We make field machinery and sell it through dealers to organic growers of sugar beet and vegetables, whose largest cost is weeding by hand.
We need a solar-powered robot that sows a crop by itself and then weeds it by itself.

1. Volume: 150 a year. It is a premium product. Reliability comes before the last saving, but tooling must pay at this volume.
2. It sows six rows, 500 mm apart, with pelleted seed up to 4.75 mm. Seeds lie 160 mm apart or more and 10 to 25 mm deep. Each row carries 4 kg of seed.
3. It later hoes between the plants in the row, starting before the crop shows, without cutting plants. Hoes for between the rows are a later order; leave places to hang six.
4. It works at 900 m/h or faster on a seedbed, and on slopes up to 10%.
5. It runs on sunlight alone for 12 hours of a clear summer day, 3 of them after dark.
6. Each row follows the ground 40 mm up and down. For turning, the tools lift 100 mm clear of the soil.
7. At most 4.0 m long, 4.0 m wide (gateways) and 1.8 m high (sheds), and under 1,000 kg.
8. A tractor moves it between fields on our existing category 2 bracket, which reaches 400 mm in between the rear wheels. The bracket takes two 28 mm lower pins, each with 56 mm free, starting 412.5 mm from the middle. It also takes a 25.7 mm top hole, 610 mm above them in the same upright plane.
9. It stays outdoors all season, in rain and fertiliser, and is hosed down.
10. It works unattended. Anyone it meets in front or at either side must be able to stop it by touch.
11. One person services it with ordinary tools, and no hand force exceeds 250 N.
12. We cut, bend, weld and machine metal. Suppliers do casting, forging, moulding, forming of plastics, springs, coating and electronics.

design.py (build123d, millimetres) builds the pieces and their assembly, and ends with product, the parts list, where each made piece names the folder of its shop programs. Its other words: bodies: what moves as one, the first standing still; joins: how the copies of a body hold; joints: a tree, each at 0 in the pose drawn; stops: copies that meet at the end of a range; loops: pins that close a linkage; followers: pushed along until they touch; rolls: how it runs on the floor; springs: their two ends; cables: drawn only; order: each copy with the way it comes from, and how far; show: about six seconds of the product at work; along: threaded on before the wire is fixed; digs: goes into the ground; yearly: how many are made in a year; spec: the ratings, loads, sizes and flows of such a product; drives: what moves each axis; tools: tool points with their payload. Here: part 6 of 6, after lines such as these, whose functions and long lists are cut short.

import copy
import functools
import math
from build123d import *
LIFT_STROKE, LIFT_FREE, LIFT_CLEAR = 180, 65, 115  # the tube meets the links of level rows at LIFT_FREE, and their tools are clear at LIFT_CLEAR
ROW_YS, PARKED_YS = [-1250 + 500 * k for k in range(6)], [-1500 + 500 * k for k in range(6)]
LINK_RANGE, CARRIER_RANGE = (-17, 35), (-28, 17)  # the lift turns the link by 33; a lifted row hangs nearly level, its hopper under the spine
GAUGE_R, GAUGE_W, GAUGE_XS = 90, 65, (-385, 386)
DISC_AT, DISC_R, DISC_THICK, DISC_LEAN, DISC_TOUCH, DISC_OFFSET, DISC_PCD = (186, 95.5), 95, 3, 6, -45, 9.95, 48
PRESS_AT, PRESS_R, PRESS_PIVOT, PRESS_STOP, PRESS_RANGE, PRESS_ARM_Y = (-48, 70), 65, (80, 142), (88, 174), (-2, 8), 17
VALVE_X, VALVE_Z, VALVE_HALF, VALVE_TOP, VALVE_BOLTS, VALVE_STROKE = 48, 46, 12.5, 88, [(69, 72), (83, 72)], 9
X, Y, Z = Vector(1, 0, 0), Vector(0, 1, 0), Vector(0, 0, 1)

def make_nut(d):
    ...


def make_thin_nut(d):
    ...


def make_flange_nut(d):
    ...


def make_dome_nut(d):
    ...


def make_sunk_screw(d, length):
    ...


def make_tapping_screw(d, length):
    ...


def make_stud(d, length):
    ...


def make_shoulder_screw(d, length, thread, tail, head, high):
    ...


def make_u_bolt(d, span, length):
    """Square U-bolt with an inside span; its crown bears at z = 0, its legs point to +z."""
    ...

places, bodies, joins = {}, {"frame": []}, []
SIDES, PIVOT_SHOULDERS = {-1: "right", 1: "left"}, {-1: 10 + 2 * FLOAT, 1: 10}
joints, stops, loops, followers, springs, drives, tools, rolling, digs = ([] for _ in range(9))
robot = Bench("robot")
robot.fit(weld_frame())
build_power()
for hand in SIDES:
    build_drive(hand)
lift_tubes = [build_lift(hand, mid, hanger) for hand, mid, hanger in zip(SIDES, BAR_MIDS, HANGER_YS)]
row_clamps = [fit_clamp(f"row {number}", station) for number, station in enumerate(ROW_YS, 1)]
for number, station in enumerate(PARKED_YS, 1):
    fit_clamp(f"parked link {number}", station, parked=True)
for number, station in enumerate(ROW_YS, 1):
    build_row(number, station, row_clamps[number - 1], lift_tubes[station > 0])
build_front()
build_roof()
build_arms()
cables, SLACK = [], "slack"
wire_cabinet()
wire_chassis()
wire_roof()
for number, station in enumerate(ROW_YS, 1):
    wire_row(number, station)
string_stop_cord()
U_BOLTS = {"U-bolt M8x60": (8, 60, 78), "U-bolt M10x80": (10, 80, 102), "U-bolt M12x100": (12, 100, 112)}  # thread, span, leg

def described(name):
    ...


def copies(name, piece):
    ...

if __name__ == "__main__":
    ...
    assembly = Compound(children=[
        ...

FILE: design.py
        *copies("Dome nut M5", make_dome_nut(5)),  # Dome nut M5
        *copies("Flange nut M6", make_flange_nut(6)),  # Flange nut M6
        *copies("Nut M10", make_nut(10)),  # Nut M10
        *copies("Nut M12", make_nut(12)),  # Nut M12
        *copies("Nut M4", make_nut(4)),  # Nut M4
        *copies("Nut M5", make_nut(5)),  # Nut M5
        *copies("Nut M8", make_nut(8)),  # Nut M8
        *copies("Set screw M4x10", make_stud(4, 10)),  # Set screw M4x10
        *copies("Set screw M5x8", make_stud(5, 8)),  # Set screw M5x8
        *copies("Shoulder screw 12x10", make_shoulder_screw(12, 10, 10, 16, 18, 8)),  # Shoulder screw 12x10
        *copies("Shoulder screw 12x20", make_shoulder_screw(12, 20, 10, 16, 18, 8)),  # Shoulder screw 12x20
        *copies("Shoulder screw 12x80", make_shoulder_screw(12, 80, 10, 16, 18, 8)),  # Shoulder screw 12x80
        *copies("Sunk screw M3x8", make_sunk_screw(3, 8)),  # Sunk screw M3x8
        *copies("Tapping screw 2.9x9.5", make_tapping_screw(2.9, 9.5)),  # Tapping screw 2.9x9.5
        *copies("Tapping screw 2.9x13", make_tapping_screw(2.9, 13)),  # Tapping screw 2.9x13
        *copies("Tapping screw 3.9x16", make_tapping_screw(3.9, 16)),  # Tapping screw 3.9x16
        *copies("Tapping screw 3.9x19", make_tapping_screw(3.9, 19)),  # Tapping screw 3.9x19
        *copies("Tapping screw 3.9x9.5", make_tapping_screw(3.9, 9.5)),  # Tapping screw 3.9x9.5
        *copies("Thin nut M10", make_thin_nut(10)),  # Thin nut M10
        *copies("Tie rod M8x260", make_stud(8, 260)),  # Tie rod M8x260
        *copies("U-bolt M10x80", make_u_bolt(*U_BOLTS["U-bolt M10x80"])),  # U-bolt M10x80
        *copies("U-bolt M12x100", make_u_bolt(*U_BOLTS["U-bolt M12x100"])),  # U-bolt M12x100
        *copies("U-bolt M8x60", make_u_bolt(*U_BOLTS["U-bolt M8x60"])),  # U-bolt M8x60
    ])


def each_row(name, value):
    return {f"{name} {n}": value for n in range(1, len(ROW_YS) + 1)}

def driven(mm):
    turns = {"rear gauge wheel": GAUGE_R, "front gauge wheel": GAUGE_R, "press wheel": PRESS_R, "left disc": DISC_R, "right disc": -DISC_R}
    return {"roll": mm, **{key: value for name, r in turns.items() for key, value in each_row(name, round(math.degrees(mm / r))).items()}}


product = {
    "name": "Solar seeding and weeding field robot",
    "yearly": 150,
    "pieces": {name: described(name) for name in places},
    "bodies": bodies, "joins": joins, "joints": joints, "stops": stops, "loops": loops, "followers": followers, "springs": springs,
    "drives": drives, "tools": tools, "cables": cables, "order": robot.steps, "digs": digs,
    "rolls": {"along": X, "wheels": rolling},  # the floor lies at the lugs' tips, SOIL under the soil's surface
    "show": [
        {"move": {**driven(300), **each_row("seed disc", 90), **each_row("valve", VALVE_STROKE)}, "seconds": 1.2, "steady": True},
        {"move": {**driven(650), **each_row("hoe crank", 360), **each_row("valve", 0)}, "seconds": 1.4, "steady": True},
        {"move": {f"{side} actuator rod": LIFT_FREE for side in SIDES.values()}, "seconds": 0.7, "steady": True},
        {"move": {**{f"{side} actuator rod": LIFT_STROKE for side in SIDES.values()}, **each_row("carrier", CARRIER_RANGE[0]),
                  **each_row("press arm", PRESS_RANGE[0])}, "seconds": 0.8, "steady": True},
        {"move": {"swivel": 80}, "seconds": 1}],
    "spec": {"grams": 800000, "volts": 24, "watts": 550},
}
